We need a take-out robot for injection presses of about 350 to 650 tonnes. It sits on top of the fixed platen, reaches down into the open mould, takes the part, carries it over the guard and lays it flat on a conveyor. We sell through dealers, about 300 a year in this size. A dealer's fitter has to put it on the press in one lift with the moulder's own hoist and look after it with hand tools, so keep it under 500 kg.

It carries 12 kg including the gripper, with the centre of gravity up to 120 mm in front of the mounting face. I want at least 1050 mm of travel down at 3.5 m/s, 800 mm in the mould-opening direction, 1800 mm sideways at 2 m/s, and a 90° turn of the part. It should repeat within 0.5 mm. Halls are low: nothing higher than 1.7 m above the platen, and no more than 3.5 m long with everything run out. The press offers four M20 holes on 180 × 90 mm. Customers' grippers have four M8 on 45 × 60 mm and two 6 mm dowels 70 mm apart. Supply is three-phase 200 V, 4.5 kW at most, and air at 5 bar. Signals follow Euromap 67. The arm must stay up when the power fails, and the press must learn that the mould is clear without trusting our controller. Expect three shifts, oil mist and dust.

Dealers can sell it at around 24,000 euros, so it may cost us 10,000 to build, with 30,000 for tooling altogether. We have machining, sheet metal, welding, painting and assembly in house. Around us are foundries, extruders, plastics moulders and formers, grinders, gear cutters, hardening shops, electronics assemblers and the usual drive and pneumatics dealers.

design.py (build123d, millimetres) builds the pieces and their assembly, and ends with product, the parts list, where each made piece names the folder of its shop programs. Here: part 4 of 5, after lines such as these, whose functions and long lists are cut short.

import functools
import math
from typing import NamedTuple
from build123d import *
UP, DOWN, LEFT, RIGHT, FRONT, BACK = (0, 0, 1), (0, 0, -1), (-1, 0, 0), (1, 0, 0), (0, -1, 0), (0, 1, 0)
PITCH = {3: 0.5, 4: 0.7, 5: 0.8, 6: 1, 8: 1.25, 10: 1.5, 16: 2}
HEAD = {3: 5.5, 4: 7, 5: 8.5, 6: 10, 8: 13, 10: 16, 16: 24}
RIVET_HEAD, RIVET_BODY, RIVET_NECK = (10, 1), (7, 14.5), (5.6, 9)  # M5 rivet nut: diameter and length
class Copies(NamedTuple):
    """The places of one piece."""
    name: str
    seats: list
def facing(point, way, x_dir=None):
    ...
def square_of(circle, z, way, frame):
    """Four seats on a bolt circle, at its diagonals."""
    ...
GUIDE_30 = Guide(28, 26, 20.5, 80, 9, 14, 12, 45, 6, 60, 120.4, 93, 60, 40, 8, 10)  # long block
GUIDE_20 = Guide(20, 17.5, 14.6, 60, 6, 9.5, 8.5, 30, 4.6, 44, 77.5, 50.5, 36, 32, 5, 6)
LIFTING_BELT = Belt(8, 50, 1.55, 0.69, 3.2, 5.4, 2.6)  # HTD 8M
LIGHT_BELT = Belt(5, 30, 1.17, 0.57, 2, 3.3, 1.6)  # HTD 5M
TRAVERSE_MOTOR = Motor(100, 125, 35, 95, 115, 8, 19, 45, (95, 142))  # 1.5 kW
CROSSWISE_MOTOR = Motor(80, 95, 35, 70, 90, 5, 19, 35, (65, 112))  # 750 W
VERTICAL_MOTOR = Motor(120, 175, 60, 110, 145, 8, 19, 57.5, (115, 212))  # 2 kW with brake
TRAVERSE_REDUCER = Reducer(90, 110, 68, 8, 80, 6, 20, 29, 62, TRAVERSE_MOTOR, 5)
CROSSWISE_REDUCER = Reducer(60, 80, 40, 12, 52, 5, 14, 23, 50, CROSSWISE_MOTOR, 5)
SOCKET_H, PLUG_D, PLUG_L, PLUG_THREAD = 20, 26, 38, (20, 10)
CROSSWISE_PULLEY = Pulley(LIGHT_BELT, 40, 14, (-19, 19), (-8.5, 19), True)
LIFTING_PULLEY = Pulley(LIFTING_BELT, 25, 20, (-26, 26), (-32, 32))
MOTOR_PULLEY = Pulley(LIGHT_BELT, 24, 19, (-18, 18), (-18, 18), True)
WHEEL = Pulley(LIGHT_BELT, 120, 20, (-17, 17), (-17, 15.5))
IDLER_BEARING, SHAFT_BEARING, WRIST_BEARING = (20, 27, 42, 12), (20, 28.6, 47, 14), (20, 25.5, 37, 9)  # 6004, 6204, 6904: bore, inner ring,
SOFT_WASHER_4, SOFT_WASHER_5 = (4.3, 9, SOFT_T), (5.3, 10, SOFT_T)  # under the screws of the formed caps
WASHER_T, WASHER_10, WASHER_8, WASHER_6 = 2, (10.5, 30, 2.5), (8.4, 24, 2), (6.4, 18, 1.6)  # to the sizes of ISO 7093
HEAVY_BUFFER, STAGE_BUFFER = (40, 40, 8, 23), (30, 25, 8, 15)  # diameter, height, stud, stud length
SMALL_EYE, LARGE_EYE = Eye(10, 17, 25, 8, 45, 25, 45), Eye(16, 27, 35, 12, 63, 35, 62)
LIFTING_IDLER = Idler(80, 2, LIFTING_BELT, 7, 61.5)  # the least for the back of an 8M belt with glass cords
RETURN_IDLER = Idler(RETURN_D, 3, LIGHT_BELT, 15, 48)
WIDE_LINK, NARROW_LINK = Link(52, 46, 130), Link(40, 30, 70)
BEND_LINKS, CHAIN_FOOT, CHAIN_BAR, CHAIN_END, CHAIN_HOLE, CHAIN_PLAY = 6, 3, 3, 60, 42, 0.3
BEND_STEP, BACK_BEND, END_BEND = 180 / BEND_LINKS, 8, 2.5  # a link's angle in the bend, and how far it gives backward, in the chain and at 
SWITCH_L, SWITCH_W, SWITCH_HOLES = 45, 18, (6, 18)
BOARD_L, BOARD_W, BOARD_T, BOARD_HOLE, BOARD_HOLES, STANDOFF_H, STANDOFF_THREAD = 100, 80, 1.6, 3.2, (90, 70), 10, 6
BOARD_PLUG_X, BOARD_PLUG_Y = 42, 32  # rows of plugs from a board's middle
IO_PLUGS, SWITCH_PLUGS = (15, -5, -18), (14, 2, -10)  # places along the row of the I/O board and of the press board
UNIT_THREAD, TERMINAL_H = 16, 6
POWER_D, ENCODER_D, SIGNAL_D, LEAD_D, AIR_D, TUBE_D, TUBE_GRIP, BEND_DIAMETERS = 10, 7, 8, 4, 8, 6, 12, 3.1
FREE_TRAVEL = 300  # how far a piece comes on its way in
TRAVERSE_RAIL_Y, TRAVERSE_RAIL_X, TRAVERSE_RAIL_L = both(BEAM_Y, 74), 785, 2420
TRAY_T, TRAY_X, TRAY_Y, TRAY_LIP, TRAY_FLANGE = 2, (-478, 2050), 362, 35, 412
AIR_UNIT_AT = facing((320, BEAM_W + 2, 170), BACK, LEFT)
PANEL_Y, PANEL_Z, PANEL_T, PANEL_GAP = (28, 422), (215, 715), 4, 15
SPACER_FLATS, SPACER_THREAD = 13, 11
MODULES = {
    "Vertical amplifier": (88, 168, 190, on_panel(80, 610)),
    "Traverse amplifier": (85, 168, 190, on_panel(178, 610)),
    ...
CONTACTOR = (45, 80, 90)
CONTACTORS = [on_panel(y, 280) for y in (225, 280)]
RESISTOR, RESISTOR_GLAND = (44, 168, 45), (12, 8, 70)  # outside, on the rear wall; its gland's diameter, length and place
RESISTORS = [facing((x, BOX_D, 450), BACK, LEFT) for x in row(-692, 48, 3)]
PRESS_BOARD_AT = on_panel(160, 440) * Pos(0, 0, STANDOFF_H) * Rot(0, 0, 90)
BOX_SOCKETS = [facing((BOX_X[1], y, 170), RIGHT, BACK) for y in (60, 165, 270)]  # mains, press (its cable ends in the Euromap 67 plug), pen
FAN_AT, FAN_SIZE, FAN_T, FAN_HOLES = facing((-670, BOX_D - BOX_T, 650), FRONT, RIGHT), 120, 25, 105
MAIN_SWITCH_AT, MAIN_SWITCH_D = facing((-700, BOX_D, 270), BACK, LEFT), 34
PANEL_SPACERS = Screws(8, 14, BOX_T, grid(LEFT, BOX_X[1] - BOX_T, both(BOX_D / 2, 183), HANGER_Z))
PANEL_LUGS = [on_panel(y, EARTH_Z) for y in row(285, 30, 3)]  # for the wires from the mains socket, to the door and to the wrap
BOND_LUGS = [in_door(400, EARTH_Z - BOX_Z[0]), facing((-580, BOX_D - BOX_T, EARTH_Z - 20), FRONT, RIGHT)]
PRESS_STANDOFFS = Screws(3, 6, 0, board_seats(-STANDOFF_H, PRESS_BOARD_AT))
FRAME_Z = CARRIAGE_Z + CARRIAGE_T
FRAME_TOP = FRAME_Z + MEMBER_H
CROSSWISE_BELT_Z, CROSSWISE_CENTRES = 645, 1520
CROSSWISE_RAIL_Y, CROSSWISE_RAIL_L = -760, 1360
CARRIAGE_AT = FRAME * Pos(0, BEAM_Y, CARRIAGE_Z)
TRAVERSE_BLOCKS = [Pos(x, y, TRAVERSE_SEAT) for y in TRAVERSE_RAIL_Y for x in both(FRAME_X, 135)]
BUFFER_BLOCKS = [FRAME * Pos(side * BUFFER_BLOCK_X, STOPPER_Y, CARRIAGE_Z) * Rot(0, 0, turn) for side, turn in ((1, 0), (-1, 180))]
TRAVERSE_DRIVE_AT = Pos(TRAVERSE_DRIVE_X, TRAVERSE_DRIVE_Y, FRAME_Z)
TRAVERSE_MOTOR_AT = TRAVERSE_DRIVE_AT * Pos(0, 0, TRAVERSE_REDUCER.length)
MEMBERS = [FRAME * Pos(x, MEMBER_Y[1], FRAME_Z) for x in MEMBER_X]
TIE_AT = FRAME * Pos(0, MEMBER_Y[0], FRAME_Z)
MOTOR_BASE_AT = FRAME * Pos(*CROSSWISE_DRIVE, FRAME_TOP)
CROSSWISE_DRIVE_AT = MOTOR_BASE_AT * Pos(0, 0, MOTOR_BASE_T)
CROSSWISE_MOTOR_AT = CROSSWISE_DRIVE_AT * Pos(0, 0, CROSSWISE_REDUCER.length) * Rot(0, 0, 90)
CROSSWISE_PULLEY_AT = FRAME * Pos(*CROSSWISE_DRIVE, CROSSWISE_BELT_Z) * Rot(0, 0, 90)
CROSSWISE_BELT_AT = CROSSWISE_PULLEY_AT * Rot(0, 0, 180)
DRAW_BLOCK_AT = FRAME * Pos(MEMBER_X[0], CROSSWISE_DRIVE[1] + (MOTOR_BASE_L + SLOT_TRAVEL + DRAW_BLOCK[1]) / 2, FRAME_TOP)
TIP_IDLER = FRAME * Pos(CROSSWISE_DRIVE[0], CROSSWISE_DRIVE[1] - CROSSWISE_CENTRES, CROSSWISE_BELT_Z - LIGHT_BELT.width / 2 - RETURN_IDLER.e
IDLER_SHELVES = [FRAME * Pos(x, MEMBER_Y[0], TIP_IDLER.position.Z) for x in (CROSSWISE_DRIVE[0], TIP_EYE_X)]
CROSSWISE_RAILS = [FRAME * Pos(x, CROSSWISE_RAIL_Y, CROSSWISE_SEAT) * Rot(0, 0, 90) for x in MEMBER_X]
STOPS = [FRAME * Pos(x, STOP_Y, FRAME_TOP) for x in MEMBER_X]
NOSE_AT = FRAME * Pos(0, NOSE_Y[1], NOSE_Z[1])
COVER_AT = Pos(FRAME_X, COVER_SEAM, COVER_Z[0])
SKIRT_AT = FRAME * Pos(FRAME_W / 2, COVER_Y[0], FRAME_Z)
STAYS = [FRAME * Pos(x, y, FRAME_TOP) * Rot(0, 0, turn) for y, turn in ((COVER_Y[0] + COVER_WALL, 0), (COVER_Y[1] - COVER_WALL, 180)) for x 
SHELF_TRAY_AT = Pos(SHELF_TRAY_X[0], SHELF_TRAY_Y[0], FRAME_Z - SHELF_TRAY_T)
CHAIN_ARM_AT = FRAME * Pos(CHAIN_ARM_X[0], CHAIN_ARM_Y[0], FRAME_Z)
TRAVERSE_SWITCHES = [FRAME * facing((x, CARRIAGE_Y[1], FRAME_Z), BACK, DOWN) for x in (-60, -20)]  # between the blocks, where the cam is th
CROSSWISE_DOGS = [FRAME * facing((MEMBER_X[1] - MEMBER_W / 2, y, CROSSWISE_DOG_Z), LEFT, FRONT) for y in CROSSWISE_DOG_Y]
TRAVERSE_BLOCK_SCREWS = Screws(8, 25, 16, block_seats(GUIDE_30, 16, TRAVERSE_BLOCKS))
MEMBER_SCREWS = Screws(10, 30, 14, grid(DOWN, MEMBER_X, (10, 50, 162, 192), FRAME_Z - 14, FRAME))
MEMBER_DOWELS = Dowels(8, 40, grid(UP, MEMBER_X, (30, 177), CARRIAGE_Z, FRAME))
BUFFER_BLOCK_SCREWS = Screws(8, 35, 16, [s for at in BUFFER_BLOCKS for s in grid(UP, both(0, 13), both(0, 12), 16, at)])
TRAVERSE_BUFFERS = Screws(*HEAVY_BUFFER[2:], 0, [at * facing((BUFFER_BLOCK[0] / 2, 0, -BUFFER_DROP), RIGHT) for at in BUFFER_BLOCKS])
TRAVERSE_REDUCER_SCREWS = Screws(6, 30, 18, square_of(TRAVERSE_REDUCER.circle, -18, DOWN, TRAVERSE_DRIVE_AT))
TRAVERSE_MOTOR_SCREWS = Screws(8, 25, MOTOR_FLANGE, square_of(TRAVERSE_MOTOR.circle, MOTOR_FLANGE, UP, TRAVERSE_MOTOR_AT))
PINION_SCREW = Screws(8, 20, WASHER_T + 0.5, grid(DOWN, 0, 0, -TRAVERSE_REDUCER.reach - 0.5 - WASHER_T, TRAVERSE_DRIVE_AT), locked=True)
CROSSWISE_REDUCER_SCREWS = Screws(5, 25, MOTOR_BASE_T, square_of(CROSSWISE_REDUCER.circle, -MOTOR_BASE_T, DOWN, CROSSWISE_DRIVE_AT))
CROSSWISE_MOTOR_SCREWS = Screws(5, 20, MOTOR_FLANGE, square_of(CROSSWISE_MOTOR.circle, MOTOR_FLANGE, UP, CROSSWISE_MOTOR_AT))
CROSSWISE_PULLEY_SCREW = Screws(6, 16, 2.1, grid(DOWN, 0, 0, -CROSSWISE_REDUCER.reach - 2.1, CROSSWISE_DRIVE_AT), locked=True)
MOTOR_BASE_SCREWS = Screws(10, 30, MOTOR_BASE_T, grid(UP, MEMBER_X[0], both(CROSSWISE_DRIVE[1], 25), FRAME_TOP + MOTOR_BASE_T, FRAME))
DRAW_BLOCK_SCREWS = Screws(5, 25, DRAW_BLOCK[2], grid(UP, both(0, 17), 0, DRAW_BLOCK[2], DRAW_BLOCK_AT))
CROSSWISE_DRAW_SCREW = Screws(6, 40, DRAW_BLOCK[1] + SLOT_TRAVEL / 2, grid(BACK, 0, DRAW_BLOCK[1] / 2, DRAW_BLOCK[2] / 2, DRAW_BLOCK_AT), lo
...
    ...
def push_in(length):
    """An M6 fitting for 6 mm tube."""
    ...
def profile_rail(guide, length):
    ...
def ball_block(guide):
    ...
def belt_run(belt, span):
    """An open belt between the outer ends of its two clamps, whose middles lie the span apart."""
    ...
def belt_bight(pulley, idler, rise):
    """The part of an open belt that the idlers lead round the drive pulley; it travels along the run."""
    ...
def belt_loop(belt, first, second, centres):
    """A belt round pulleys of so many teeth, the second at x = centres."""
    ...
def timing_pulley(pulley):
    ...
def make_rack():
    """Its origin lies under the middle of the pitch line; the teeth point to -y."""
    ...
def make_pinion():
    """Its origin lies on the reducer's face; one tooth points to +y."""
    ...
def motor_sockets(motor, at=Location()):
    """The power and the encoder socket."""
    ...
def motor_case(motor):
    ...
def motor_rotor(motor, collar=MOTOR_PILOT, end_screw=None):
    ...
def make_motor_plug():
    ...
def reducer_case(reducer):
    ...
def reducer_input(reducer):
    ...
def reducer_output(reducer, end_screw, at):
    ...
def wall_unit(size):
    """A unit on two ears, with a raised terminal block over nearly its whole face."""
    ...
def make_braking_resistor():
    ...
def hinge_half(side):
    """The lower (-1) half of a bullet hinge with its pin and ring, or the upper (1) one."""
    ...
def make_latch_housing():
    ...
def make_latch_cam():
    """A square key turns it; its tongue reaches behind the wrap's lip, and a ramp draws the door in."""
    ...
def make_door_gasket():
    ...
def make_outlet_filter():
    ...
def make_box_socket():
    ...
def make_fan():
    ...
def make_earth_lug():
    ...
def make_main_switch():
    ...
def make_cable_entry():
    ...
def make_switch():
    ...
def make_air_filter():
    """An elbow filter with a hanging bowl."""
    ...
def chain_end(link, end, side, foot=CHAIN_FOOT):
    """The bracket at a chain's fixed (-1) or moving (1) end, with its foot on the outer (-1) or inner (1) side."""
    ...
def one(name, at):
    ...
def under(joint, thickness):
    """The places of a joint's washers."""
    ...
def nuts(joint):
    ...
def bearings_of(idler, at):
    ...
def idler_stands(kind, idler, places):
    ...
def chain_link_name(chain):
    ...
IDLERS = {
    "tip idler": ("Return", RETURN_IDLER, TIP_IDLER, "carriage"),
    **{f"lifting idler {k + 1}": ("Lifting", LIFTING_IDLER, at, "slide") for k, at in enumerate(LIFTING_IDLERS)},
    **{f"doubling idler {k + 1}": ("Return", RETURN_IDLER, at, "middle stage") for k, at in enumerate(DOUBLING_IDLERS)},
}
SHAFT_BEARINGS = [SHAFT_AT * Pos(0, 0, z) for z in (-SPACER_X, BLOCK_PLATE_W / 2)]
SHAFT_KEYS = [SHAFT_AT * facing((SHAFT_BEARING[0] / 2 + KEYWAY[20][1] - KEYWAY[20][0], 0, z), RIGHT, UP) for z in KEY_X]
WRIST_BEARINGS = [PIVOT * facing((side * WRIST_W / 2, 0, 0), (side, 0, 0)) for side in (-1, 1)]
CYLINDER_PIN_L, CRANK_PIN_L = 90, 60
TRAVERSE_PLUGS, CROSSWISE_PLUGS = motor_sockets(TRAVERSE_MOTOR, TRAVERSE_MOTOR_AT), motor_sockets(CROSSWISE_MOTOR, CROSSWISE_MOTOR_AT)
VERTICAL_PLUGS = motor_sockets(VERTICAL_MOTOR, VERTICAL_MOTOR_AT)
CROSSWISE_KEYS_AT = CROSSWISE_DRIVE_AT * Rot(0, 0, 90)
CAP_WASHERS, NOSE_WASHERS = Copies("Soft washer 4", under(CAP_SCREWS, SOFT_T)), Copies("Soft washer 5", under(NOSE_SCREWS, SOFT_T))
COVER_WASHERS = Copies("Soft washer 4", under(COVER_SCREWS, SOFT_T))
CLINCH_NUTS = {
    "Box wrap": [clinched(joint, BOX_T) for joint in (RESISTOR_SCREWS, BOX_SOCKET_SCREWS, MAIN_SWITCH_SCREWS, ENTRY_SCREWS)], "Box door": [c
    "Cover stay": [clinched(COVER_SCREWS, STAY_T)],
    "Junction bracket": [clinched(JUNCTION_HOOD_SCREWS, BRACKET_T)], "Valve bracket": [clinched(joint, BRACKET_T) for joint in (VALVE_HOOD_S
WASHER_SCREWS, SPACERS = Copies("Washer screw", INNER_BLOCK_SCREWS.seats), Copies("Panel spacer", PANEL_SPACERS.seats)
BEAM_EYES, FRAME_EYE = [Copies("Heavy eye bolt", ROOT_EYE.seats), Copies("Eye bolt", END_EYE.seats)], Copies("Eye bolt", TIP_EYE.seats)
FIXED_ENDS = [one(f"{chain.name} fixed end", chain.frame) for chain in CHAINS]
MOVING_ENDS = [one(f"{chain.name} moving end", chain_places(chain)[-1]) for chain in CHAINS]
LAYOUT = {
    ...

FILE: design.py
    "carriage": [
        Copies("Traverse block", TRAVERSE_BLOCKS), one("Carriage plate", CARRIAGE_AT), one("Left member", MEMBERS[0]), one("Right member", MEMBERS[1]),
        one("Tip tie", TIE_AT), Copies("Idler shelf", IDLER_SHELVES), FRAME_EYE, Copies("Crosswise rail", CROSSWISE_RAILS), Copies("Root stop", STOPS),
        Copies("Buffer block", BUFFER_BLOCKS), Copies("Heavy buffer", TRAVERSE_BUFFERS.seats), Copies("Stage buffer", TIP_BUFFERS.seats + ROOT_BUFFERS.seats),
        one("Traverse reducer", TRAVERSE_DRIVE_AT), one("Traverse motor", TRAVERSE_MOTOR_AT), one("Motor base", MOTOR_BASE_AT), one("Draw block", DRAW_BLOCK_AT),
        one("Crosswise reducer", CROSSWISE_DRIVE_AT), one("Crosswise motor", CROSSWISE_MOTOR_AT), one("Crosswise belt", CROSSWISE_BELT_AT),
        Copies("Motor plug", TRAVERSE_PLUGS + CROSSWISE_PLUGS), one("Nose cap", NOSE_AT), Copies("Cover stay", STAYS), one("Front cover", COVER_AT),
        one("Rear cover", COVER_AT), one("Skirt", SKIRT_AT), one("Chain shelf", SHELF_TRAY_AT), one("Chain arm", CHAIN_ARM_AT),
        Copies("Proximity switch", TRAVERSE_SWITCHES), Copies("Dog", CROSSWISE_DOGS), MOVING_ENDS[0], FIXED_ENDS[1], *idler_stands("Return", RETURN_IDLER, [TIP_IDLER]),
        TRAVERSE_BLOCK_SCREWS, MEMBER_SCREWS, MEMBER_DOWELS, BUFFER_BLOCK_SCREWS, TRAVERSE_REDUCER_SCREWS, TRAVERSE_MOTOR_SCREWS, CROSSWISE_REDUCER_SCREWS, CROSSWISE_MOTOR_SCREWS, MOTOR_BASE_SCREWS,
        DRAW_BLOCK_SCREWS, CROSSWISE_DRAW_SCREW, TIE_SCREWS, IDLER_SHELF_SCREWS, CROSSWISE_RAIL_SCREWS, STOP_SCREWS, NOSE_SCREWS, NOSE_WASHERS, STAY_SCREWS, COVER_SCREWS,
        SKIRT_SCREWS, SKIRT_END_SCREW, BLANKING_SCREW, SHELF_TRAY_SCREWS, CHAIN_ARM_SCREWS, CROSSWISE_DOG_SCREWS, TIP_IDLER_SCREW, TRAVERSE_SWITCH_SCREWS,
        TRAVERSE_CHAIN_SCREWS, CROSSWISE_CHAIN_BOLTS, nuts(CROSSWISE_CHAIN_BOLTS), COVER_WASHERS, *CLINCH_NUTS["Cover stay"]],
    "traverse pinion": [one("Traverse output", TRAVERSE_DRIVE_AT), one("Pinion", TRAVERSE_DRIVE_AT), Copies("Washer 8", under(PINION_SCREW, WASHER_T)), PINION_SCREW],
    "traverse rotor": [one("Traverse rotor", TRAVERSE_MOTOR_AT), one("Traverse input", TRAVERSE_DRIVE_AT)],
    "crosswise pulley": [one("Crosswise output", CROSSWISE_KEYS_AT), one("Crosswise pulley", CROSSWISE_PULLEY_AT), Copies("Washer 6", under(CROSSWISE_PULLEY_SCREW, WASHER_6[2])), CROSSWISE_PULLEY_SCREW],
    "crosswise rotor": [one("Crosswise rotor", CROSSWISE_MOTOR_AT), one("Crosswise input", CROSSWISE_KEYS_AT)],
    "slide": [
        Copies("Light block", CROSSWISE_BLOCKS + LIFTING_BLOCKS), one("Slide plate", SLIDE_AT), one("Block plate", BLOCK_PLATE_AT), one("Left housing", HOUSINGS[0]),
        one("Right housing", HOUSINGS[1]), Copies("6204 outer ring", SHAFT_BEARINGS), one("Lifting bight", LIFTING_BIGHT_AT),
        one("Motor foot", MOTOR_FOOT_AT), one("Motor plate", MOTOR_PLATE_AT), one("Vertical motor", VERTICAL_MOTOR_AT), Copies("Motor plug", VERTICAL_PLUGS),
        one("Reduction belt", REDUCTION_BELT_AT), one("Pulley guard", PULLEY_GUARD_AT), one("Box shelf", BOX_SHELF_AT), one("Junction bracket", JUNCTION_AT),
        one("Junction hood", JUNCTION_AT), one("IO board", IO_BOARD_AT), Copies("Standoff", IO_STANDOFFS.seats), one("Air filter", AIR_FILTER_AT),
        one("Valve bracket", VALVE_BOX_AT), one("Valve hood", VALVE_BOX_AT), one("Valve unit", VALVE_UNIT_AT), Copies("Ejector", EJECTORS),
        one("Belt hanger", BELT_HANGER_AT), one("Belt anchor", ANCHOR_AT), Copies("Light clamp", [CROSSWISE_CLAMP_AT, ANCHOR_CLAMP_AT]),
        Copies("Proximity switch", [CROSSWISE_SWITCH, ARM_UP_SWITCH]), MOVING_ENDS[1], FIXED_ENDS[2], *idler_stands("Lifting", LIFTING_IDLER, LIFTING_IDLERS),
        CROSSWISE_BLOCK_SCREWS, LIFTING_BLOCK_SCREWS, HOUSING_SCREWS, HOUSING_DOWELS, FLANGE_SCREWS, FLANGE_DOWELS, LIFTING_IDLER_SCREWS, VERTICAL_MOTOR_SCREWS, MOTOR_FOOT_SCREWS, MOTOR_PLATE_SCREWS, MOTOR_JACK,
        PULLEY_GUARD_SCREWS, BOX_SHELF_SCREWS, VALVE_BOX_SCREWS, VALVE_SCREWS, JUNCTION_SCREWS, IO_BOARD_SCREWS, AIR_FILTER_SCREWS, nuts(AIR_FILTER_SCREWS),
        BELT_HANGER_SCREWS, ANCHOR_SCREWS, CROSSWISE_SWITCH_SCREWS, ARM_UP_SWITCH_SCREWS, CROSSWISE_CLAMP_SCREWS, nuts(CROSSWISE_CLAMP_SCREWS), ANCHOR_CLAMP_SCREWS,
        JUNCTION_HOOD_SCREWS, VALVE_HOOD_SCREWS, CROSSWISE_CHAIN_SCREWS, ARM_CHAIN_BOLTS, nuts(ARM_CHAIN_BOLTS), *CLINCH_NUTS["Junction bracket"], *CLINCH_NUTS["Valve bracket"],
        one("Window trim", JUNCTION_AT), one("Junction trim", JUNCTION_AT), one("Valve trim", VALVE_BOX_AT)],
    "drive shaft": [
        one("Drive shaft", SHAFT_AT), Copies("6204 inner ring", SHAFT_BEARINGS), Copies("Key", SHAFT_KEYS), one("Lifting pulley", SHAFT_AT),
        one("Hub spacer", SHAFT_AT * Pos(0, 0, SPACER_X)), one("Wheel", WHEEL_AT), Copies("Washer 8", under(SHAFT_SCREW, WASHER_T)), SHAFT_SCREW],
    "vertical rotor": [one("Vertical rotor", VERTICAL_ROTOR_AT), one("Motor pulley", MOTOR_PULLEY_AT), Copies("Washer 8", under(MOTOR_PULLEY_SCREW, WASHER_T)), MOTOR_PULLEY_SCREW],
    "middle stage": [
        one("Middle stage", STAGE_AT), Copies("Stage rail", STAGE_RAILS), one("End block", ARM_ENDS[0]), one("Foot block", ARM_ENDS[1]), Copies("Stage buffer", STAGE_BUFFERS.seats),
        Copies("Grip block", GRIP_BLOCKS), Copies("Pressure plate", PRESSURE_PLATES), one("Lifting belt", LIFTING_BELT_AT), one("Doubling belt", DOUBLING_BELT_AT), one("Tension nut", TENSION_NUT_AT),
        *idler_stands("Return", RETURN_IDLER, DOUBLING_IDLERS), STAGE_RAIL_SCREWS, ARM_END_SCREWS, LIFTING_DRAW_SCREWS, GRIP_SCREWS, PRESSURE_SCREWS, DOUBLING_IDLER_SCREWS, JACK_SCREW],
    "inner stage": [
        Copies("Light block", INNER_BLOCKS), one("Inner stage", INNER_AT), one("Belt follower", FOLLOWER_AT), one("Light clamp", FOLLOWER_CLAMP_AT), one("Duct", DUCT_AT),
        Copies("Stage buffer", CATCH_BUFFER.seats), one("Arm dog", ARM_DOG_AT), one("Tube clamp", TUBE_CLAMP_AT), one("Clamp cap", CLAMP_CAP_AT), MOVING_ENDS[2],
        one("Wrist head", WRIST_HEAD_AT), one("Left cheek", CHEEKS[0]), one("Right cheek", CHEEKS[1]),
        Copies("6904 outer ring", WRIST_BEARINGS), one("Cylinder pin", CYLINDER_AT * facing((-CYLINDER_PIN_L / 2, 0, 0), RIGHT)), Copies("Wrist stop", WRIST_STOPS.seats),
        one("Manifold", MANIFOLD_AT), Copies("Push-in fitting", TOOL_PORTS), one("Sensor splitter", SPLITTER_AT), one(SET_SCREWS.name, SET_SCREWS.seats[1]),
        WASHER_SCREWS, RIVET_NUTS, FOLLOWER_SCREWS, FOLLOWER_CLAMP_SCREWS, DUCT_SCREWS, TUBE_CLAMP_SCREWS, ARM_CHAIN_SCREWS, ARM_DOG_SCREWS,
        SPIGOT_SCREWS, CHEEK_SCREWS, MANIFOLD_SCREWS, SPLITTER_SCREWS],
    "flap": [
        one("Tool block", PIVOT), one("Pivot shaft", PIVOT * facing((0, 0, 0), RIGHT)), Copies("6904 inner ring", WRIST_BEARINGS),
        Copies("Shim", [at * Pos(0, 0, -SHIM_T) for at in WRIST_BEARINGS]), one("Crank pin", CRANK_PIN * facing((-CRANK_PIN_L / 2, 0, 0), RIGHT)),
        one("Tool plate", TOOL_PLATE_AT), TOOL_PLATE_SCREWS, one(SET_SCREWS.name, SET_SCREWS.seats[0])],
    "barrel": [one("Cylinder barrel", CYLINDER_AT), Copies("Flow control", FLOW_CONTROLS)],
    "piston": [one("Cylinder rod", CYLINDER_AT)],
    **{joint: [one(f"{kind} roller", at), Copies("6004 outer ring", bearings_of(idler, at))] for joint, (kind, idler, at, _) in IDLERS.items()},
    **{f"{chain.name.lower()} {k + 1}": [one(chain_link_name(chain), at)] for chain in CHAINS for k, at in enumerate(chain_places(chain)[:-1])},
}
PLACES = {}
for entry in (entry for entries in LAYOUT.values() for entry in entries):
    PLACES.setdefault(entry.name, []).extend(entry.seats)


def placed(name, piece):
    return [at * piece for at in PLACES[name]]


# ================================================================ Names of copies, and steps of assembly
def every(*names):
    return [f"{name}-{k + 1}" for name in names for k in range(len(PLACES[name]))]


def copy_at(name, at):
    """The copy of a piece that stands nearest to a place."""
    distances = [(place.position - at.position).length for place in PLACES[name]]
    return f"{name}-{distances.index(min(distances)) + 1}"


def named(entry):
    return [copy_at(entry.name, at) for at in entry.seats]


def xyz(vector):
    return [round(value, 3) + 0.0 for value in Vector(vector)]


def axis_of(at):
    return xyz(Plane(at).z_dir)


def put(way, *copies, travel=FREE_TRAVEL):
    """A step; a name without a number stands for all copies of the piece."""
    return [{"put": [copy for name in copies for copy in (every(name) if name in PLACES else [name])], "from": xyz(way), "travel": travel}]


def led_in(copies, *moves):
    """A way in of several straight moves, from the place outward."""
    return [{"put": copies, "path": [xyz(move) for move in moves]}]


def laid_in(*copies):
    return [{"put": [copy for name in copies for copy in (every(name) if name in PLACES else [name])], "in_place": "threaded"}]


def fit(entry, travel, back=False):
    """Each copy comes along its own axis; those that come the same way make one step."""
    ways = {}
    for at in entry.seats:
        ways.setdefault(tuple(axis_of(at)), []).append(copy_at(entry.name, at))
    return [step for way, copies in ways.items() for step in put(Vector(way) * (-1 if back else 1), *copies, travel=travel)]


def screw_in(*joints):
    return [step for joint in joints for step in fit(joint, joint.length + 10)]


def bolt_on(joint):
    return [*screw_in(joint), *fit(nuts(joint), 15)]


def group(name, way, *steps, travel=FREE_TRAVEL):
    """What is built aside, and its way in."""
    return [{"group": name, "steps": [step for some in steps for step in some]}, *put(way, f"@{name}", travel=travel)]


def part_of(joint, *numbers):
    return joint._replace(seats=[joint.seats[k] for k in numbers])


def clinch(piece, *onward):
    """A piece's clinch nuts, each along its own axis and on by these moves."""
    ways = {}
    for at in (at for some in CLINCH_NUTS[piece] for at in some.seats):
        ways.setdefault(tuple(axis_of(at)), []).append(copy_at("Clinch nut", at))
    return [step for way, copies in ways.items() for step in led_in(copies, Vector(way) * 15, *onward)]


def bond(lug, bolt, *moves):
    """The earth lug on the door or the wrap, and its bolt."""
    return [*led_in([copy_at("Earth lug", lug)], *moves), *screw_in(bolt), *led_in(named(nuts(bolt)), *moves)]


def idler_steps(joint):
    """The outer rings are pressed into the roller; the sleeve slides through the inner rings, and the washer lies on top."""
    kind, idler, at, _ = IDLERS[joint]
    way, (first, second) = Vector(axis_of(at)), [(copy_at("6004 inner ring", seat), copy_at("6004 outer ring", seat)) for seat in bearings_of(idler, at)]
    return [*put(way, copy_at(f"{kind} roller", at)), *put(-way, *first), *put(way, copy_at(f"{kind} spacer", at)), *put(way, *second),
            *put(-way, copy_at(f"{kind} sleeve", at)), *put(way, copy_at("Washer 10", at * Pos(0, 0, idler.sleeve)))]


def drive_steps(axis, motor_screws, plugs):
    """A reducer with its motor and plugs."""
    return [*put(UP, f"{axis} reducer", f"{axis} input", f"{axis} output"), *put(UP, f"{axis} motor", f"{axis} rotor"), *screw_in(motor_screws), *fit(Copies("Motor plug", plugs), 30)]


def chain_links(chain):
    return [copy_at(chain_link_name(chain), at) for at in chain_places(chain)[:-1]]


def chain_steps(chain):
    links = chain_links(chain)
    return [{"put": links[k::2], "in_place": "opened"} for k in (0, 1)]


# ================================================================ Joints
def joint(name, kind, on, at, way, moves=None, **more):
    return {"name": name, "type": kind, "on": on, "moves": moves or name, "at": xyz(at.position), "axis": xyz(way), **more}


def chain_body_name(chain, k):
    return chain.fixed if k < 0 else chain.moving if k == len(chain_bends(chain)) else f"{chain.name.lower()} {k + 1}"


def chain_pins(chain):
    """The pins that are hinges, from the fixed end on, and the one that closes the loop."""
    last = len(chain_bends(chain))
    return [k for k in range(last + 1) if k != last - chain.hanging], last - chain.hanging


def chain_hinges(chain):
    places, bends, (pins, closing), hinges = chain_places(chain), [*chain_bends(chain), 0], chain_pins(chain), []
    for k in [*pins[:closing], *reversed(pins[closing:])]:
        on, moves, way = (k - 1, k, -1) if k < closing else (k, k - 1, 1)
        give = END_BEND if k in (0, len(places) - 1) else BACK_BEND
        hinges.append(joint(f"{chain.name.lower()} pin {k}", "hinge", chain_body_name(chain, on), places[k], Plane(places[k]).y_dir * way, chain_body_name(chain, moves),
                            range=[-give - bends[k], BEND_STEP + 2 - bends[k]], limp=True))
    return hinges


def chain_loop(chain):
    k = chain_pins(chain)[1]
    at = chain_places(chain)[k]
    return {"between": [chain_body_name(chain, k - 1), chain_body_name(chain, k)], "at": xyz(at.position), "axis": xyz(Plane(at).y_dir)}


def strokes(axis, chain, per_link, rolls, seconds):
    """An axis runs on, link by link of its chain; the chain's first and last hinge find their own angles."""
    angles = lambda rolled: {f"{chain.name.lower()} pin {k}": chain_bends(chain, rolled)[k] - chain_bends(chain)[k] for k in chain_pins(chain)[0][1:-1]}
    return [{"move": {axis: rolled * per_link, **angles(rolled)}, "seconds": seconds, "steady": True} for rolled in rolls]


# ================================================================ Cables and tubes
def laid(body, d, *corners, frame=Location()):
    """Points and directions along straight runs, with bends of a little over three diameters' radius."""
    points = [(frame * Pos(*corner)).position for corner in corners]
    ways = [(b - a).normalized() for a, b in zip(points, points[1:])]
    course = [(points[0], ways[0])]
    for point, before, after in zip(points[1:], ways, ways[1:]):
        reach = BEND_DIAMETERS * d * math.tan(math.radians(before.get_angle(after)) / 2)
        course += [(point - before * reach, before), (point + after * reach, after)]
    course.append((points[-1], ways[-1]))
    return [[body, xyz(point), xyz(way)] for (point, way), last in zip(course, [None, *course]) if not last or (point - last[0]).length > 1]


def in_chain(chain, lane):
    """Through the middle of each link."""
    return [[chain_body_name(chain, k), xyz((at * Pos(chain.link.pitch / 2, lane, 0)).position), xyz(Plane(at).x_dir)] for k, at in enumerate(chain_places(chain)[:-1])]


def cable(d, *stretches, finish="black rubber"):
    return {"d": d, "finish": finish, "through": [point for stretch in stretches for point in stretch]}


def terminal(name, across=0, up=0):
    """A point on the terminal strip of a unit in the control box."""
    _, _, depth, at = MODULES[name] if name in MODULES else (*CONTACTOR, CONTACTORS[int(name[-1]) - 1])
    return tuple((at * Pos(across, up, depth)).position)


def box_wire(d, start, end, out=0, finish="black rubber"):
    """A wire between two terminals that face the door."""
    x = min(start[0], end[0]) - 3.2 * d - out
    return cable(d, laid("base", d, start, (x, *start[1:]), (x, *end[1:]), end), finish=finish)


def beam_run(k, *start):
    """Lane k from its source along the tray and through the traverse chain."""
    lane, d = TRAVERSE_LANES[k]
    y, floor, pin = TRAVERSE_CHAIN_Y + lane, TRAY_Z + TRAY_T + d / 2 + 0.5, TRAVERSE_CHAIN.frame.position
    return laid("base", d, *start, (start[-1][0] + 120, y, floor), (pin.X - 220, y, floor), (pin.X - 100, y, pin.Z), (pin.X - 30, y, pin.Z)) + in_chain(TRAVERSE_CHAIN, lane)


def from_box(k, source, x):
    """Lane k from a terminal in the box, round at x, and out through the cable entry."""
    y = TRAVERSE_CHAIN_Y + TRAVERSE_LANES[k][0]
    return beam_run(k, source, (x, *source[1:]), (x, y, TRAVERSE_CHAIN_Z), (TRAY_X[0], y, TRAVERSE_CHAIN_Z))

def on_carriage(k, x, *corners):
    """Lane k from the traverse chain's moving end to x, and on."""
    (lane, d), pin = TRAVERSE_LANES[k], chain_places(TRAVERSE_CHAIN)[-1].position
    return laid("carriage", d, (pin.X - 30, pin.Y + lane, pin.Z), (x, pin.Y + lane, pin.Z), *corners)


def to_slide(k):
    """Lanes 2 to 6: over the right member, down to the shelf and through the crosswise chain."""
    n, d, level, pin = k - 2, TRAVERSE_LANES[k][1], chain_places(TRAVERSE_CHAIN)[-1].position.Z, CROSSWISE_CHAIN.frame.position
    x, y, z, out, floor = 18 - 10 * n, 155, FRAME_TOP + 13 + 12 * n, pin.X + CROSSWISE_LANES[n], FRAME_Z + d / 2 + 0.5
    return on_carriage(k, x, (x, y, level), (x, y, z), (out, y, z), (out, y, 585), (out, -110, 585), (out, -230, floor), (out, pin.Y + 220, floor),
                       (out, pin.Y + 100, pin.Z), (out, pin.Y + 30, pin.Z)) + in_chain(CROSSWISE_CHAIN, CROSSWISE_LANES[n])


def on_slide(k, y, *corners):
    """Lanes 2 to 6 from the crosswise chain's moving end to y, and on; measured from the arm's axis."""
    pin = (ARM.inverse() * chain_places(CROSSWISE_CHAIN)[-1]).position
    x = pin.X + CROSSWISE_LANES[k - 2]
    return laid("slide", TRAVERSE_LANES[k][1], (x, pin.Y + 30, pin.Z), (x, y, pin.Z), *[(x if a is None else a, b, c) for a, b, c in corners], frame=ARM)


def plug_end(seat, frame=Location()):
    return tuple((frame.inverse() * seat * Pos(0, 0, PLUG_L)).position)


def motor_cables():
    """Power and encoder cables, from each amplifier to its motor's plugs."""
    level, cables = chain_places(TRAVERSE_CHAIN)[-1].position.Z, []
    for n, d in enumerate((POWER_D, ENCODER_D)):
        source = lambda axis: terminal(f"{axis} amplifier", 20 - 40 * n, -70)
        back = ((-770, -760, -780), (-760, -800, -785))[n]  # where each cable turns, behind the door
        x, y, (end_x, end_y, z) = 42 - 12 * n, 174 + 6 * n, plug_end(TRAVERSE_PLUGS[n])
        cables.append(cable(d, from_box(n, source("Traverse"), back[0]), on_carriage(n, x, (x, y, level), (x, y, z), (end_x + 38, y, z), (end_x + 38, end_y, z), (end_x, end_y, z))))
        y, (x, end_y, z) = 226 + 14 * n, plug_end(CROSSWISE_PLUGS[n])
        cables.append(cable(d, from_box(10 - n, source("Crosswise"), back[1]), on_carriage(10 - n, x + 14 * n, (x + 14 * n, y, level), (x, y, z), (x, end_y, z))))
        (x, y), (end_x, end_y, z), turn = ((70, -45), (200, -62))[n], plug_end(VERTICAL_PLUGS[n], ARM), 826
        cables.append(cable(d, from_box(2 + n, source("Vertical"), back[2]), to_slide(2 + n),
                            on_slide(2 + n, 88, (None, 88, turn + 2), (None, y, turn + 2), (x, y, turn + 2), (x, y, z + 45), (end_x, end_y, z + 55), (end_x, end_y, z))))
    return cables


def into_arm_chain(k, y, z):
    """Lane k from y and z behind the arm, over the box shelf and up into the arm chain's fixed end; measured from the arm's axis."""
    x, lane, level = 110 + 7 * k, INNER_Y + TUBE_LANES[k], SLIDE_TOP + BOX_SHELF_T + 2 * TUBE_D
    riser = (ARM.inverse() * ARM_CHAIN.frame).position.X
    return (x, y, z), (x, lane, level), (riser, lane, level), (riser, lane, ARM_CHAIN_Z - 30)


def down_the_arm(k, d, *corners):
    """Lane k from the arm chain's fixed end through the clamp and the duct, and on; measured from the arm's axis."""
    x, y = INNER_W / 2 + CHAIN_FOOT + NARROW_LINK.height / 2, INNER_Y + TUBE_LANES[k]
    return in_chain(ARM_CHAIN, y - ARM_CHAIN_Y) + laid("inner stage", d, (x, y, 1340), (x, y, DUCT_Z[0] - 12), *corners, frame=ARM)


def arm_tubes():
    """Two vacuum lines and the chuck's air to the tool's ports, and two air lines to the wrist, from the valve box round the back of the arm."""
    under_valves, tubes = 792, []
    for k, y in enumerate((33, 0, -40, -60, -80)):
        x, z = -120 - 7 * k, 745 + 7 * k
        start = laid("slide", TUBE_D, (x, y, under_valves), (x, y, z), (x, 185, z), *into_arm_chain(k, 185, z), frame=ARM)
        if k < 3:
            port = (ARM.inverse() * TOOL_PORTS[k] * Pos(0, 0, FITTING_L - TUBE_GRIP)).position
            tubes.append(cable(TUBE_D, start, down_the_arm(k, TUBE_D, (port.X, port.Y, 495), tuple(port)), finish="yellow plastic"))
        else:
            port, back = (ARM.inverse() * FLOW_CONTROLS[k - 3] * Pos(0, 0, FLOW_CONTROL_L - TUBE_GRIP)).position, 104 + 12 * k
            tubes.append(cable(TUBE_D, start, down_the_arm(k, TUBE_D, (48, back, 500), (48, back, port.Z), (0, back, port.Z), (0, back - 22, port.Z)),
                               laid("barrel", TUBE_D, (0, port.Y + 20, port.Z), tuple(port), frame=ARM)))
    return tubes


def slide_leads():
    """From the I/O board to the valves, the crosswise switch and the sensors of wrist and tool."""
    board = (ARM.inverse() * IO_BOARD_AT).position
    z = board.Z + BOARD_T + TERMINAL_H
    plug = lambda k: ((board.X - BOARD_PLUG_X, board.Y + IO_PLUGS[k], z), (250, board.Y + IO_PLUGS[k], z))
    splitter = (ARM.inverse() * SPLITTER_AT * Pos(0, 0, SPLITTER[2] / 2)).position
    reeds = splitter.Z - 8
    lead = lambda *corners: laid("slide", LEAD_D, *corners, frame=ARM)
    return [
        cable(LEAD_D, lead(*plug(0), (222, 205, z), (-175, 205, z), (-175, -60, z), (-175, -60, 875), (-158, -60, 875))),
        *[cable(LEAD_D, lead((-158, -40, z), (-180, -40, z), (-180, y, z), (-163, y, z))) for y, z in ((0, 885), (33, 870))],
        *[cable(TUBE_D, laid("slide", TUBE_D, (-158, -45, z), (-185, -45, z), (-185, y, z), (-163, y, z), frame=ARM)) for y, z in ((0, 850), (33, 835))],
        cable(LEAD_D, lead(*plug(1), (225, 162, 781), (161, 162, 781), (161, 224, 781), (161, 224, 693), (161, 195, 693))),
        cable(TUBE_D, laid("slide", TUBE_D, *plug(2), (228, 157, z), *into_arm_chain(5, 157, z), frame=ARM),
              down_the_arm(5, TUBE_D, (48, 164, 500), (48, 164, splitter.Z), (splitter.X, 164, splitter.Z), (splitter.X, splitter.Y + SPLITTER[0] / 2, splitter.Z))),
        cable(3, laid("inner stage", 3, (splitter.X, splitter.Y + SPLITTER[0] / 2, reeds), (splitter.X, 118, reeds), (0, 118, reeds), (0, 104, reeds), frame=ARM),
              laid("barrel", 3, (0, 80, reeds), (0, PIVOT_Y - CRANK + CYLINDER_D / 2, reeds), frame=ARM))]


def supply_lines():
    """Air and the I/O bus to the slide, the leads of the arm-up and zone switches to the press board, and that of the pressure switch."""
    level, board, air = chain_places(TRAVERSE_CHAIN)[-1].position.Z, (ARM.inverse() * IO_BOARD_AT).position, (AIR_UNIT_AT * Pos(0, 0, MODULES["Air service unit"][2])).position
    inlet, outlet = [(ARM.inverse() * port * Pos(0, 0, TUBE_GRIP)).position for port in reversed(AIR_FILTER_PORTS.seats)]
    lane, behind, over = TRAVERSE_CHAIN_Y + TRAVERSE_LANES[5][0], TRAY_Y + 14, TRAY_Z + TRAY_LIP + 14
    switches = [(at * Pos(0, 0, SWITCH_W / 2)).position for at in reversed(TRAVERSE_SWITCHES)]
    under = level - 14  # their leads cross below the other lanes
    arm_up = (ARM.inverse() * ARM_UP_SWITCH * Pos(0, 0, SWITCH_W / 2)).position
    plugs = [tuple((PRESS_BOARD_AT * Pos(BOARD_PLUG_X, y, BOARD_T + TERMINAL_H)).position) for y in SWITCH_PLUGS]
    return [
        cable(AIR_D, beam_run(5, tuple(air), (air.X, behind, air.Z), (air.X, behind, over), (air.X, lane, over), (air.X + 90, lane, over)), to_slide(5),
              on_slide(5, inlet.Y, (None, inlet.Y, inlet.Z), tuple(inlet)), finish="yellow plastic"),
        cable(AIR_D, laid("slide", AIR_D, tuple(outlet), (245, outlet.Y, outlet.Z), (245, 198, outlet.Z), (245, 198, 772), (-187, 198, 772), (-187, -90, 772), (-187, -90, 830), (-158, -90, 830), frame=ARM), finish="yellow plastic"),
        cable(SIGNAL_D, from_box(4, terminal("Motion controller", 0, -70), -735), to_slide(4),
              on_slide(4, 70, (None, 105, board.Z + BOARD_T + TERMINAL_H), (board.X, board.Y - BOARD_PLUG_Y, board.Z + BOARD_T + TERMINAL_H))),
        cable(LEAD_D, from_box(6, plugs[0], -600), to_slide(6), on_slide(6, 110, (None, 156, 781), (120, 156, 781), (120, 224, 781), (arm_up.X, 224, 781), (arm_up.X, 224, arm_up.Z), tuple(arm_up))),
        *[cable(LEAD_D, from_box(7 + n, plugs[1 + n], -608 - 8 * n),
                on_carriage(7 + n, at.X + 40, (at.X, TRAVERSE_CHAIN_Y + TRAVERSE_LANES[7 + n][0], under), (at.X, at.Y, under), tuple(at))) for n, at in enumerate(switches)],
        cable(LEAD_D, laid("base", LEAD_D, (air.X - 50, air.Y, air.Z), (air.X - 50, behind, air.Z), (air.X - 50, behind, over), (air.X - 50, lane, over), (air.X - 140, lane, TRAVERSE_CHAIN_Z),
                           (-625, lane, TRAVERSE_CHAIN_Z), (-625, *terminal("Terminal block", -5, 15)[1:]), terminal("Terminal block", -5, 15)))]


def box_wiring():
    mains, press, pendant = [lambda y=0, at=at: tuple((at * Pos(y, 0, -12)).position) for at in BOX_SOCKETS]
    lug, to_door, to_wrap, door, wrap = [tuple((at * Pos(0, -14, 6)).position) for at in PANEL_LUGS + BOND_LUGS]
    earth = lambda *stretches: cable(LEAD_D, *[laid(body, LEAD_D, *corners) for body, *corners in stretches], finish="green plastic")
    switch, fan = (MAIN_SWITCH_AT * Pos(0, 0, -50)).position, (FAN_AT * Pos(0, -FAN_SIZE / 2, FAN_T / 2)).position
    board = lambda y: tuple((PRESS_BOARD_AT * Pos(0, y, BOARD_T + TERMINAL_H)).position)
    breaker, supply, power = terminal("Breaker", 0, -30), terminal("Terminal block", -25, -12), 8
    chain_of = lambda d, *pairs: [box_wire(d, terminal(*a), terminal(*b), out) for a, b, out in pairs]
    to_amplifiers = lambda source, up, out: chain_of(LEAD_D, (source, ("Crosswise amplifier", -18, up), out), (("Crosswise amplifier", 18, up), ("Traverse amplifier", -30, up), 0),
                                                     (("Traverse amplifier", 30, up), ("Vertical amplifier", -30, up), 0))
    glands = [(at * Pos(0, RESISTOR_GLAND[2], -RESISTOR_GLAND[1])).position for at in RESISTORS]
    brakes = [terminal(f"{axis} amplifier", 0, 52) for axis in ("Vertical", "Traverse", "Crosswise")]
    return [
        # Mains and earth
        cable(power, laid("base", power, mains(), (switch.X, *mains()[1:]), (switch.X, 150, 205), (switch.X, 340, 205), (switch.X, 340, switch.Z - 8), (switch.X, switch.Y, switch.Z - 8))),
        cable(power, laid("base", power, (switch.X, switch.Y, switch.Z + 8), (switch.X, breaker[1], switch.Z + 8), (switch.X + 45, *breaker[1:]), breaker)),
        box_wire(LEAD_D, mains(18), lug, 175, "green plastic"),
        earth(("base", to_door, (-745, *to_door[1:]), (-745, door[1], 300), (-780, door[1], 300), (-780, door[1], 330)), ("door", (-780, door[1], 420), (-780, *door[1:]), door)),
        earth(("base", to_wrap, (wrap[0], *to_wrap[1:]), (wrap[0], to_wrap[1], 520), (wrap[0], 420, 520), (wrap[0], 420, wrap[2]), wrap)),
        *chain_of(power, (("Breaker", 0, 30), ("Mains filter", 0, 35), 0), (("Mains filter", 0, -10), ("Contactor 1", 0, -10), 50), (("Contactor 1", 0, 28), ("Contactor 2", 0, 28), 0),
                  (("Contactor 2", 0, -10), ("Crosswise amplifier", 0, -35), 45), (("Crosswise amplifier", 0, 0), ("Traverse amplifier", 20, 0), 0), (("Traverse amplifier", -20, 20), ("Vertical amplifier", 0, 20), 0)),
        *[cable(TUBE_D, laid("base", TUBE_D, tuple(at), (at.X, 415 - 8 * k, at.Z), (-784 + 8 * k, 415 - 8 * k, at.Z), (-784 + 8 * k, *end[1:]), end)) for k, (at, end) in enumerate(zip(glands, brakes))],
        # 24 V, the drives' bus, and the brake's feed through both contactors
        *chain_of(LEAD_D, (("Mains filter", 18, 10), ("Power supply", 0, -45), 25), (("Power supply", 0, 40), ("Terminal block", 25, -12), 85), (("Terminal block", -20, 15), ("Safety relay", 0, -35), 5),
                  (("Terminal block", -8, -12), ("Guard relay", 0, -35), 12), (("Terminal block", 8, -12), ("Motion controller", -12, -40), 5), (("Terminal block", 10, 15), ("Contactor 2", -12, -28), 0),
                  (("Contactor 2", 12, -28), ("Contactor 1", -12, -28), 0), (("Contactor 1", 12, 8), ("Vertical amplifier", 0, -30), 8)),
        *to_amplifiers(("Terminal block", 25, 15), -52, 0), *to_amplifiers(("Motion controller", 0, 70), 70, 0),
        cable(LEAD_D, laid("base", LEAD_D, supply, (fan.X, *supply[1:]), (fan.X, fan.Y, fan.Z - 80), tuple(fan))),
        # The stop circuit
        box_wire(LEAD_D, pendant(20), terminal("Safety relay", 10, 20), 10), box_wire(LEAD_D, press(22), terminal("Safety relay", -10, 20), 18), box_wire(LEAD_D, pendant(-22), press(12), 0),
        box_wire(LEAD_D, press(-22), terminal("Guard relay", 0, -15), 26), box_wire(LEAD_D, pendant(-12), terminal("Guard relay", 0, 5), 34),
        *chain_of(LEAD_D, (("Guard relay", 0, 30), ("Safety relay", -10, 5), 0), (("Safety relay", 0, -15), ("Contactor 1", -12, 8), 55), (("Safety relay", 0, 5), ("Contactor 2", -12, 8), 85),
                  (("Safety relay", 10, 35), ("Motion controller", -12, -60), 0)),
        *to_amplifiers(("Safety relay", -10, 35), 36, 8),
        # Signals of pendant and press
        box_wire(SIGNAL_D, pendant(), terminal("Motion controller", 0, -10), 70), box_wire(SIGNAL_D, press(), board(BOARD_PLUG_Y), 160), box_wire(TUBE_D, board(-BOARD_PLUG_Y), terminal("Motion controller", 12, 25), 85)]


# ================================================================ What is made and what is bought
def made(material, finish, *names):
    return {name: {"folder": name.lower().replace(" ", "_"), "material": material, "finish": finish} for name in names}


def bought(title, material, finish, grams, *names, **more):
    return {name: {"bought": title, "material": material, "finish": finish, "grams": grams, **more} for name in names}


def threads(seats, d, depth, male=False, pitch=None):
    return [{"male": male, "d": d, "pitch": pitch or PITCH[d], "from": xyz(seat.position), "to": xyz((seat * Pos(0, 0, -depth)).position)} for seat in seats]


def stud(d, length):
    return threads([Location()], d, length, True)


def servo(axis, title, motor, grams):
    sockets = threads([seat * Pos(0, 0, PLUG_THREAD[1]) for seat in motor_sockets(motor)], *PLUG_THREAD, True, 1)
    return {**bought(title, "aluminium", "black paint", round(0.75 * grams), f"{axis} motor", threads=sockets), **bought(title, "steel", "steel", round(0.25 * grams), f"{axis} rotor")}


def gearbox(axis, reducer, end_screw, grams):
    title, motor = f"planetary reducer {reducer.ratio}:1, size {reducer.d}, 8 arcmin", reducer.motor
    holes = threads(square_of(reducer.circle, 0, DOWN, Location()), reducer.screw, UNIT_THREAD) + threads(square_of(motor.circle, reducer.length, UP, Location()), motor.screw, UNIT_THREAD + 2)
    return {**bought(title, "steel", "aluminium", round(0.6 * grams), f"{axis} reducer", threads=holes), **bought(title, "steel", "steel", round(0.15 * grams), f"{axis} input"),
            **bought(title, "steel", "steel", round(0.25 * grams), f"{axis} output", threads=end_thread(reducer.reach, end_screw))}


def end_thread(reach, screw):
    return threads([facing((0, 0, -reach), DOWN)], screw.size, screw.length - screw.grip + 2 * PITCH[screw.size])


if __name__ == "__main__":
    assembly = Compound(children=[
        PLACES["Platen adapter"][0] * make_platen_adapter(),  # Platen adapter-1
        PLACES["Foot"][0] * make_foot(),  # Foot-1
        PLACES["Pedestal front"][0] * make_pedestal_front(),  # Pedestal front-1
        PLACES["Pedestal back"][0] * make_pedestal_back(),  # Pedestal back-1
        *placed("Pedestal rib", make_pedestal_rib()),  # Pedestal rib
        PLACES["Soffit"][0] * make_soffit(),  # Soffit-1
        PLACES["Pedestal top"][0] * make_pedestal_top(),  # Pedestal top-1
        PLACES["Beam"][0] * make_beam(),  # Beam-1
        PLACES["End plate"][0] * make_end_plate(),  # End plate-1
        PLACES["Plug plate"][0] * make_plug_plate(),  # Plug plate-1
        *placed("Rail pad", make_rail_pad()),  # Rail pad
        PLACES["Rack pad"][0] * make_rack_pad(),  # Rack pad-1
        PLACES["Root pad"][0] * make_root_pad(),  # Root pad-1
        PLACES["Stopper pad"][0] * make_stopper_pad(),  # Stopper pad-1
        *placed("Traverse rail", profile_rail(GUIDE_30, TRAVERSE_RAIL_L)),  # Traverse rail
        *placed("Stopper", make_stopper()),  # Stopper
        PLACES["Rack"][0] * make_rack(),  # Rack-1
        PLACES["Heavy eye bolt"][0] * eye_bolt(LARGE_EYE),  # Heavy eye bolt-1
        *placed("Eye bolt", eye_bolt(SMALL_EYE)),  # Eye bolt
        PLACES["Beam cap"][0] * make_beam_cap(),  # Beam cap-1
        *placed("Rail guard", make_rail_guard()),  # Rail guard
        *placed("Chain tray", make_chain_tray()),  # Chain tray
        PLACES["Zone cam"][0] * make_zone_cam(),  # Zone cam-1
        *placed("Dog", make_dog()),  # Dog
        PLACES["Air panel"][0] * make_air_panel(),  # Air panel-1
        PLACES["Traverse chain fixed end"][0] * chain_end(WIDE_LINK, -1, -1),  # Traverse chain fixed end-1
        *placed("Soft washer 4", ring(*SOFT_WASHER_4)),  # Soft washer 4
        *placed("Hanger bar", make_hanger_bar()),  # Hanger bar
        PLACES["Box wrap"][0] * make_box_wrap(),  # Box wrap-1
        *placed("Box end", make_box_end()),  # Box end
        PLACES["Box door"][0] * make_box_door(),  # Box door-1
        PLACES["Door gasket"][0] * make_door_gasket(),  # Door gasket-1
        *placed("Lower hinge", hinge_half(-1)),  # Lower hinge
        *placed("Upper hinge", hinge_half(1)),  # Upper hinge
        PLACES["Latch housing"][0] * make_latch_housing(),  # Latch housing-1
        PLACES["Latch cam"][0] * make_latch_cam(),  # Latch cam-1
        PLACES["Outlet filter"][0] * make_outlet_filter(),  # Outlet filter-1
        PLACES["Mounting panel"][0] * make_mounting_panel(),  # Mounting panel-1
        *placed("Panel spacer", standoff(PANEL_SPACERS, SPACER_FLATS, PANEL_GAP, SPACER_THREAD)),  # Panel spacer
        PLACES["Vertical amplifier"][0] * wall_unit(MODULES["Vertical amplifier"]),  # Vertical amplifier-1
        PLACES["Traverse amplifier"][0] * wall_unit(MODULES["Traverse amplifier"]),  # Traverse amplifier-1
        PLACES["Crosswise amplifier"][0] * wall_unit(MODULES["Crosswise amplifier"]),  # Crosswise amplifier-1
        PLACES["Motion controller"][0] * wall_unit(MODULES["Motion controller"]),  # Motion controller-1
        *placed("Braking resistor", make_braking_resistor()),  # Braking resistor
        PLACES["Power supply"][0] * wall_unit(MODULES["Power supply"]),  # Power supply-1
        PLACES["Guard relay"][0] * wall_unit(MODULES["Guard relay"]),  # Guard relay-1
        PLACES["Safety relay"][0] * wall_unit(MODULES["Safety relay"]),  # Safety relay-1
        PLACES["Mains filter"][0] * wall_unit(MODULES["Mains filter"]),  # Mains filter-1
        PLACES["Breaker"][0] * wall_unit(MODULES["Breaker"]),  # Breaker-1
        PLACES["Terminal block"][0] * wall_unit(MODULES["Terminal block"]),  # Terminal block-1
        PLACES["Air service unit"][0] * wall_unit(MODULES["Air service unit"]),  # Air service unit-1
        *placed("Contactor", wall_unit(CONTACTOR)),  # Contactor
        PLACES["Press board"][0] * make_press_board(),  # Press board-1
        *placed("Standoff", standoff(PRESS_STANDOFFS, HEAD[PRESS_STANDOFFS.size], STANDOFF_H, STANDOFF_THREAD)),  # Standoff
        *placed("Box socket", make_box_socket()),  # Box socket
        PLACES["Fan"][0] * make_fan(),  # Fan-1
        PLACES["Main switch"][0] * make_main_switch(),  # Main switch-1
        PLACES["Cable entry"][0] * make_cable_entry(),  # Cable entry-1
        *placed("Earth lug", make_earth_lug()),  # Earth lug
        *placed("Clinch nut", make_clinch_nut()),  # Clinch nut
        *placed("Traverse block", ball_block(GUIDE_30)),  # Traverse block
        PLACES["Carriage plate"][0] * make_carriage_plate(),  # Carriage plate-1
        PLACES["Left member"][0] * make_left_member(),  # Left member-1
        PLACES["Right member"][0] * make_right_member(),  # Right member-1
        PLACES["Tip tie"][0] * make_tip_tie(),  # Tip tie-1
        *placed("Idler shelf", make_idler_shelf()),  # Idler shelf
        *placed("Crosswise rail", profile_rail(GUIDE_20, CROSSWISE_RAIL_L)),  # Crosswise rail
        *placed("Root stop", make_root_stop()),  # Root stop
        *placed("Heavy buffer", rubber_buffer(HEAVY_BUFFER)),  # Heavy buffer
        *placed("Buffer block", make_buffer_block()),  # Buffer block
        PLACES["Traverse reducer"][0] * reducer_case(TRAVERSE_REDUCER),  # Traverse reducer-1
        PLACES["Traverse motor"][0] * motor_case(TRAVERSE_MOTOR),  # Traverse motor-1
        PLACES["Motor base"][0] * make_motor_base(),  # Motor base-1
        PLACES["Draw block"][0] * make_draw_block(),  # Draw block-1
        PLACES["Crosswise reducer"][0] * reducer_case(CROSSWISE_REDUCER),  # Crosswise reducer-1
        PLACES["Crosswise motor"][0] * motor_case(CROSSWISE_MOTOR),  # Crosswise motor-1
        PLACES["Crosswise belt"][0] * belt_loop(LIGHT_BELT, CROSSWISE_PULLEY.teeth, CROSSWISE_PULLEY.teeth, CROSSWISE_CENTRES),  # Crosswise belt-1
        *placed("Motor plug", make_motor_plug()),  # Motor plug
        PLACES["Nose cap"][0] * make_nose_cap(),  # Nose cap-1
        *placed("Cover stay", make_cover_stay()),  # Cover stay
        PLACES["Front cover"][0] * make_front_cover(),  # Front cover-1
        PLACES["Rear cover"][0] * make_rear_cover(),  # Rear cover-1
        PLACES["Skirt"][0] * make_skirt(),  # Skirt-1
        PLACES["Chain shelf"][0] * make_chain_shelf(),  # Chain shelf-1
        PLACES["Chain arm"][0] * make_chain_arm(),  # Chain arm-1
        *placed("Proximity switch", make_switch()),  # Proximity switch
        PLACES["Traverse chain moving end"][0] * chain_end(WIDE_LINK, 1, 1),  # Traverse chain moving end-1
        PLACES["Crosswise chain fixed end"][0] * chain_end(WIDE_LINK, -1, -1, CROSSWISE_FOOT),  # Crosswise chain fixed end-1
        *placed("6004 inner ring", inner_ring(IDLER_BEARING)),  # 6004 inner ring
        *placed("Washer 10", ring(*WASHER_10)),  # Washer 10
        *placed("Return sleeve", make_return_sleeve()),  # Return sleeve
        *placed("Return spacer", make_return_spacer()),  # Return spacer
        *placed("Soft washer 5", ring(*SOFT_WASHER_5)),  # Soft washer 5
        PLACES["Traverse output"][0] * reducer_output(TRAVERSE_REDUCER, PINION_SCREW, TRAVERSE_DRIVE_AT),  # Traverse output-1
        PLACES["Pinion"][0] * make_pinion(),  # Pinion-1
        *placed("Washer 8", ring(*WASHER_8)),  # Washer 8
        PLACES["Traverse rotor"][0] * motor_rotor(TRAVERSE_MOTOR),  # Traverse rotor-1
        PLACES["Traverse input"][0] * reducer_input(TRAVERSE_REDUCER),  # Traverse input-1
        PLACES["Crosswise output"][0] * reducer_output(CROSSWISE_REDUCER, CROSSWISE_PULLEY_SCREW, CROSSWISE_KEYS_AT),  # Crosswise output-1
        PLACES["Crosswise pulley"][0] * timing_pulley(CROSSWISE_PULLEY),  # Crosswise pulley-1
        PLACES["Washer 6"][0] * ring(*WASHER_6),  # Washer 6-1
        PLACES["Crosswise rotor"][0] * motor_rotor(CROSSWISE_MOTOR),  # Crosswise rotor-1
        PLACES["Crosswise input"][0] * reducer_input(CROSSWISE_REDUCER),  # Crosswise input-1
        *placed("Light block", ball_block(GUIDE_20)),  # Light block
        PLACES["Slide plate"][0] * make_slide_plate(),  # Slide plate-1
        PLACES["Block plate"][0] * make_block_plate(),  # Block plate-1
        PLACES["Left housing"][0] * make_left_housing(),  # Left housing-1
        PLACES["Right housing"][0] * make_right_housing(),  # Right housing-1
        *placed("6204 outer ring", outer_ring(SHAFT_BEARING)),  # 6204 outer ring
        PLACES["Lifting bight"][0] * belt_bight(LIFTING_PULLEY, LIFTING_IDLER, LIFTING_BELT_Y - SHAFT_Y),  # Lifting bight-1
        *placed("Stage buffer", rubber_buffer(STAGE_BUFFER)),  # Stage buffer
        PLACES["Motor foot"][0] * make_motor_foot(),  # Motor foot-1
        PLACES["Motor plate"][0] * make_motor_plate(),  # Motor plate-1
        PLACES["Vertical motor"][0] * motor_case(VERTICAL_MOTOR),  # Vertical motor-1
        PLACES["Reduction belt"][0] * belt_loop(LIGHT_BELT, WHEEL.teeth, MOTOR_PULLEY.teeth, REDUCTION_CENTRES),  # Reduction belt-1
        PLACES["Pulley guard"][0] * make_pulley_guard(),  # Pulley guard-1
        PLACES["Box shelf"][0] * make_box_shelf(),  # Box shelf-1
        PLACES["Junction bracket"][0] * make_junction_bracket(),  # Junction bracket-1
        PLACES["Junction hood"][0] * make_junction_hood(),  # Junction hood-1
        PLACES["IO board"][0] * make_io_board(),  # IO board-1
        PLACES["Air filter"][0] * make_air_filter(),  # Air filter-1
        PLACES["Valve bracket"][0] * make_valve_bracket(),  # Valve bracket-1
        PLACES["Valve hood"][0] * make_valve_hood(),  # Valve hood-1
        PLACES["Valve unit"][0] * wall_unit(VALVE_UNIT),  # Valve unit-1
        *placed("Ejector", wall_unit(EJECTOR)),  # Ejector
        PLACES["Belt hanger"][0] * make_belt_hanger(),  # Belt hanger-1
        PLACES["Belt anchor"][0] * make_belt_anchor(),  # Belt anchor-1
        *placed("Light clamp", make_light_clamp()),  # Light clamp
        PLACES["Crosswise chain moving end"][0] * chain_end(WIDE_LINK, 1, 1),  # Crosswise chain moving end-1
        PLACES["Arm chain fixed end"][0] * chain_end(NARROW_LINK, -1, -1),  # Arm chain fixed end-1
        *placed("Lifting sleeve", make_lifting_sleeve()),  # Lifting sleeve
        *placed("Lifting spacer", make_lifting_spacer()),  # Lifting spacer
        PLACES["Window trim"][0] * make_window_trim(),  # Window trim-1
        PLACES["Junction trim"][0] * make_junction_trim(),  # Junction trim-1
        PLACES["Valve trim"][0] * make_valve_trim(),  # Valve trim-1
        PLACES["Drive shaft"][0] * make_drive_shaft(),  # Drive shaft-1
        *placed("6204 inner ring", inner_ring(SHAFT_BEARING)),  # 6204 inner ring
        *placed("Key", make_key()),  # Key
        PLACES["Lifting pulley"][0] * timing_pulley(LIFTING_PULLEY),  # Lifting pulley-1
        PLACES["Hub spacer"][0] * make_hub_spacer(),  # Hub spacer-1
        PLACES["Wheel"][0] * timing_pulley(WHEEL),  # Wheel-1
        PLACES["Vertical rotor"][0] * motor_rotor(VERTICAL_MOTOR, MOTOR_X - WHEEL_X - MOTOR_PULLEY.hub[1], MOTOR_PULLEY_SCREW),  # Vertical rotor-1
        PLACES["Motor pulley"][0] * timing_pulley(MOTOR_PULLEY),  # Motor pulley-1
        PLACES["Middle stage"][0] * make_middle_stage(),  # Middle stage-1
        *placed("Stage rail", profile_rail(GUIDE_20, STAGE_RAIL_L)),  # Stage rail
        PLACES["End block"][0] * make_end_block(),  # End block-1
        PLACES["Foot block"][0] * make_foot_block(),  # Foot block-1
        *placed("Grip block", make_grip_block()),  # Grip block
        *placed("Pressure plate", make_pressure_plate()),  # Pressure plate
        PLACES["Lifting belt"][0] * belt_run(LIFTING_BELT, LIFTING_SPAN),  # Lifting belt-1
        PLACES["Doubling belt"][0] * belt_loop(LIGHT_BELT, CROSSWISE_PULLEY.teeth, CROSSWISE_PULLEY.teeth, DOUBLING_Z[1] - DOUBLING_Z[0]),  # Doubling belt-1
        PLACES["Tension nut"][0] * make_tension_nut(),  # Tension nut-1
        PLACES["Inner stage"][0] * make_inner_stage(),  # Inner stage-1
        PLACES["Belt follower"][0] * make_belt_follower(),  # Belt follower-1
        PLACES["Duct"][0] * make_duct(),  # Duct-1
        PLACES["Tube clamp"][0] * make_tube_clamp(),  # Tube clamp-1
        PLACES["Clamp cap"][0] * make_clamp_cap(),  # Clamp cap-1
        PLACES["Arm dog"][0] * make_arm_dog(),  # Arm dog-1
        PLACES["Arm chain moving end"][0] * chain_end(NARROW_LINK, 1, -1, CHAIN_FOOT - RIVET_HEAD[1]),  # Arm chain moving end-1
        PLACES["Wrist head"][0] * make_wrist_head(),  # Wrist head-1
        PLACES["Left cheek"][0] * make_left_cheek(),  # Left cheek-1
        PLACES["Right cheek"][0] * make_right_cheek(),  # Right cheek-1
        *placed("6904 outer ring", outer_ring(WRIST_BEARING)),  # 6904 outer ring
        PLACES["Cylinder pin"][0] * dowel(PIN_D, CYLINDER_PIN_L),  # Cylinder pin-1
        *placed("Wrist stop", make_wrist_stop()),  # Wrist stop
        PLACES["Manifold"][0] * make_manifold(),  # Manifold-1
        *placed("Push-in fitting", push_in(FITTING_L)),  # Push-in fitting
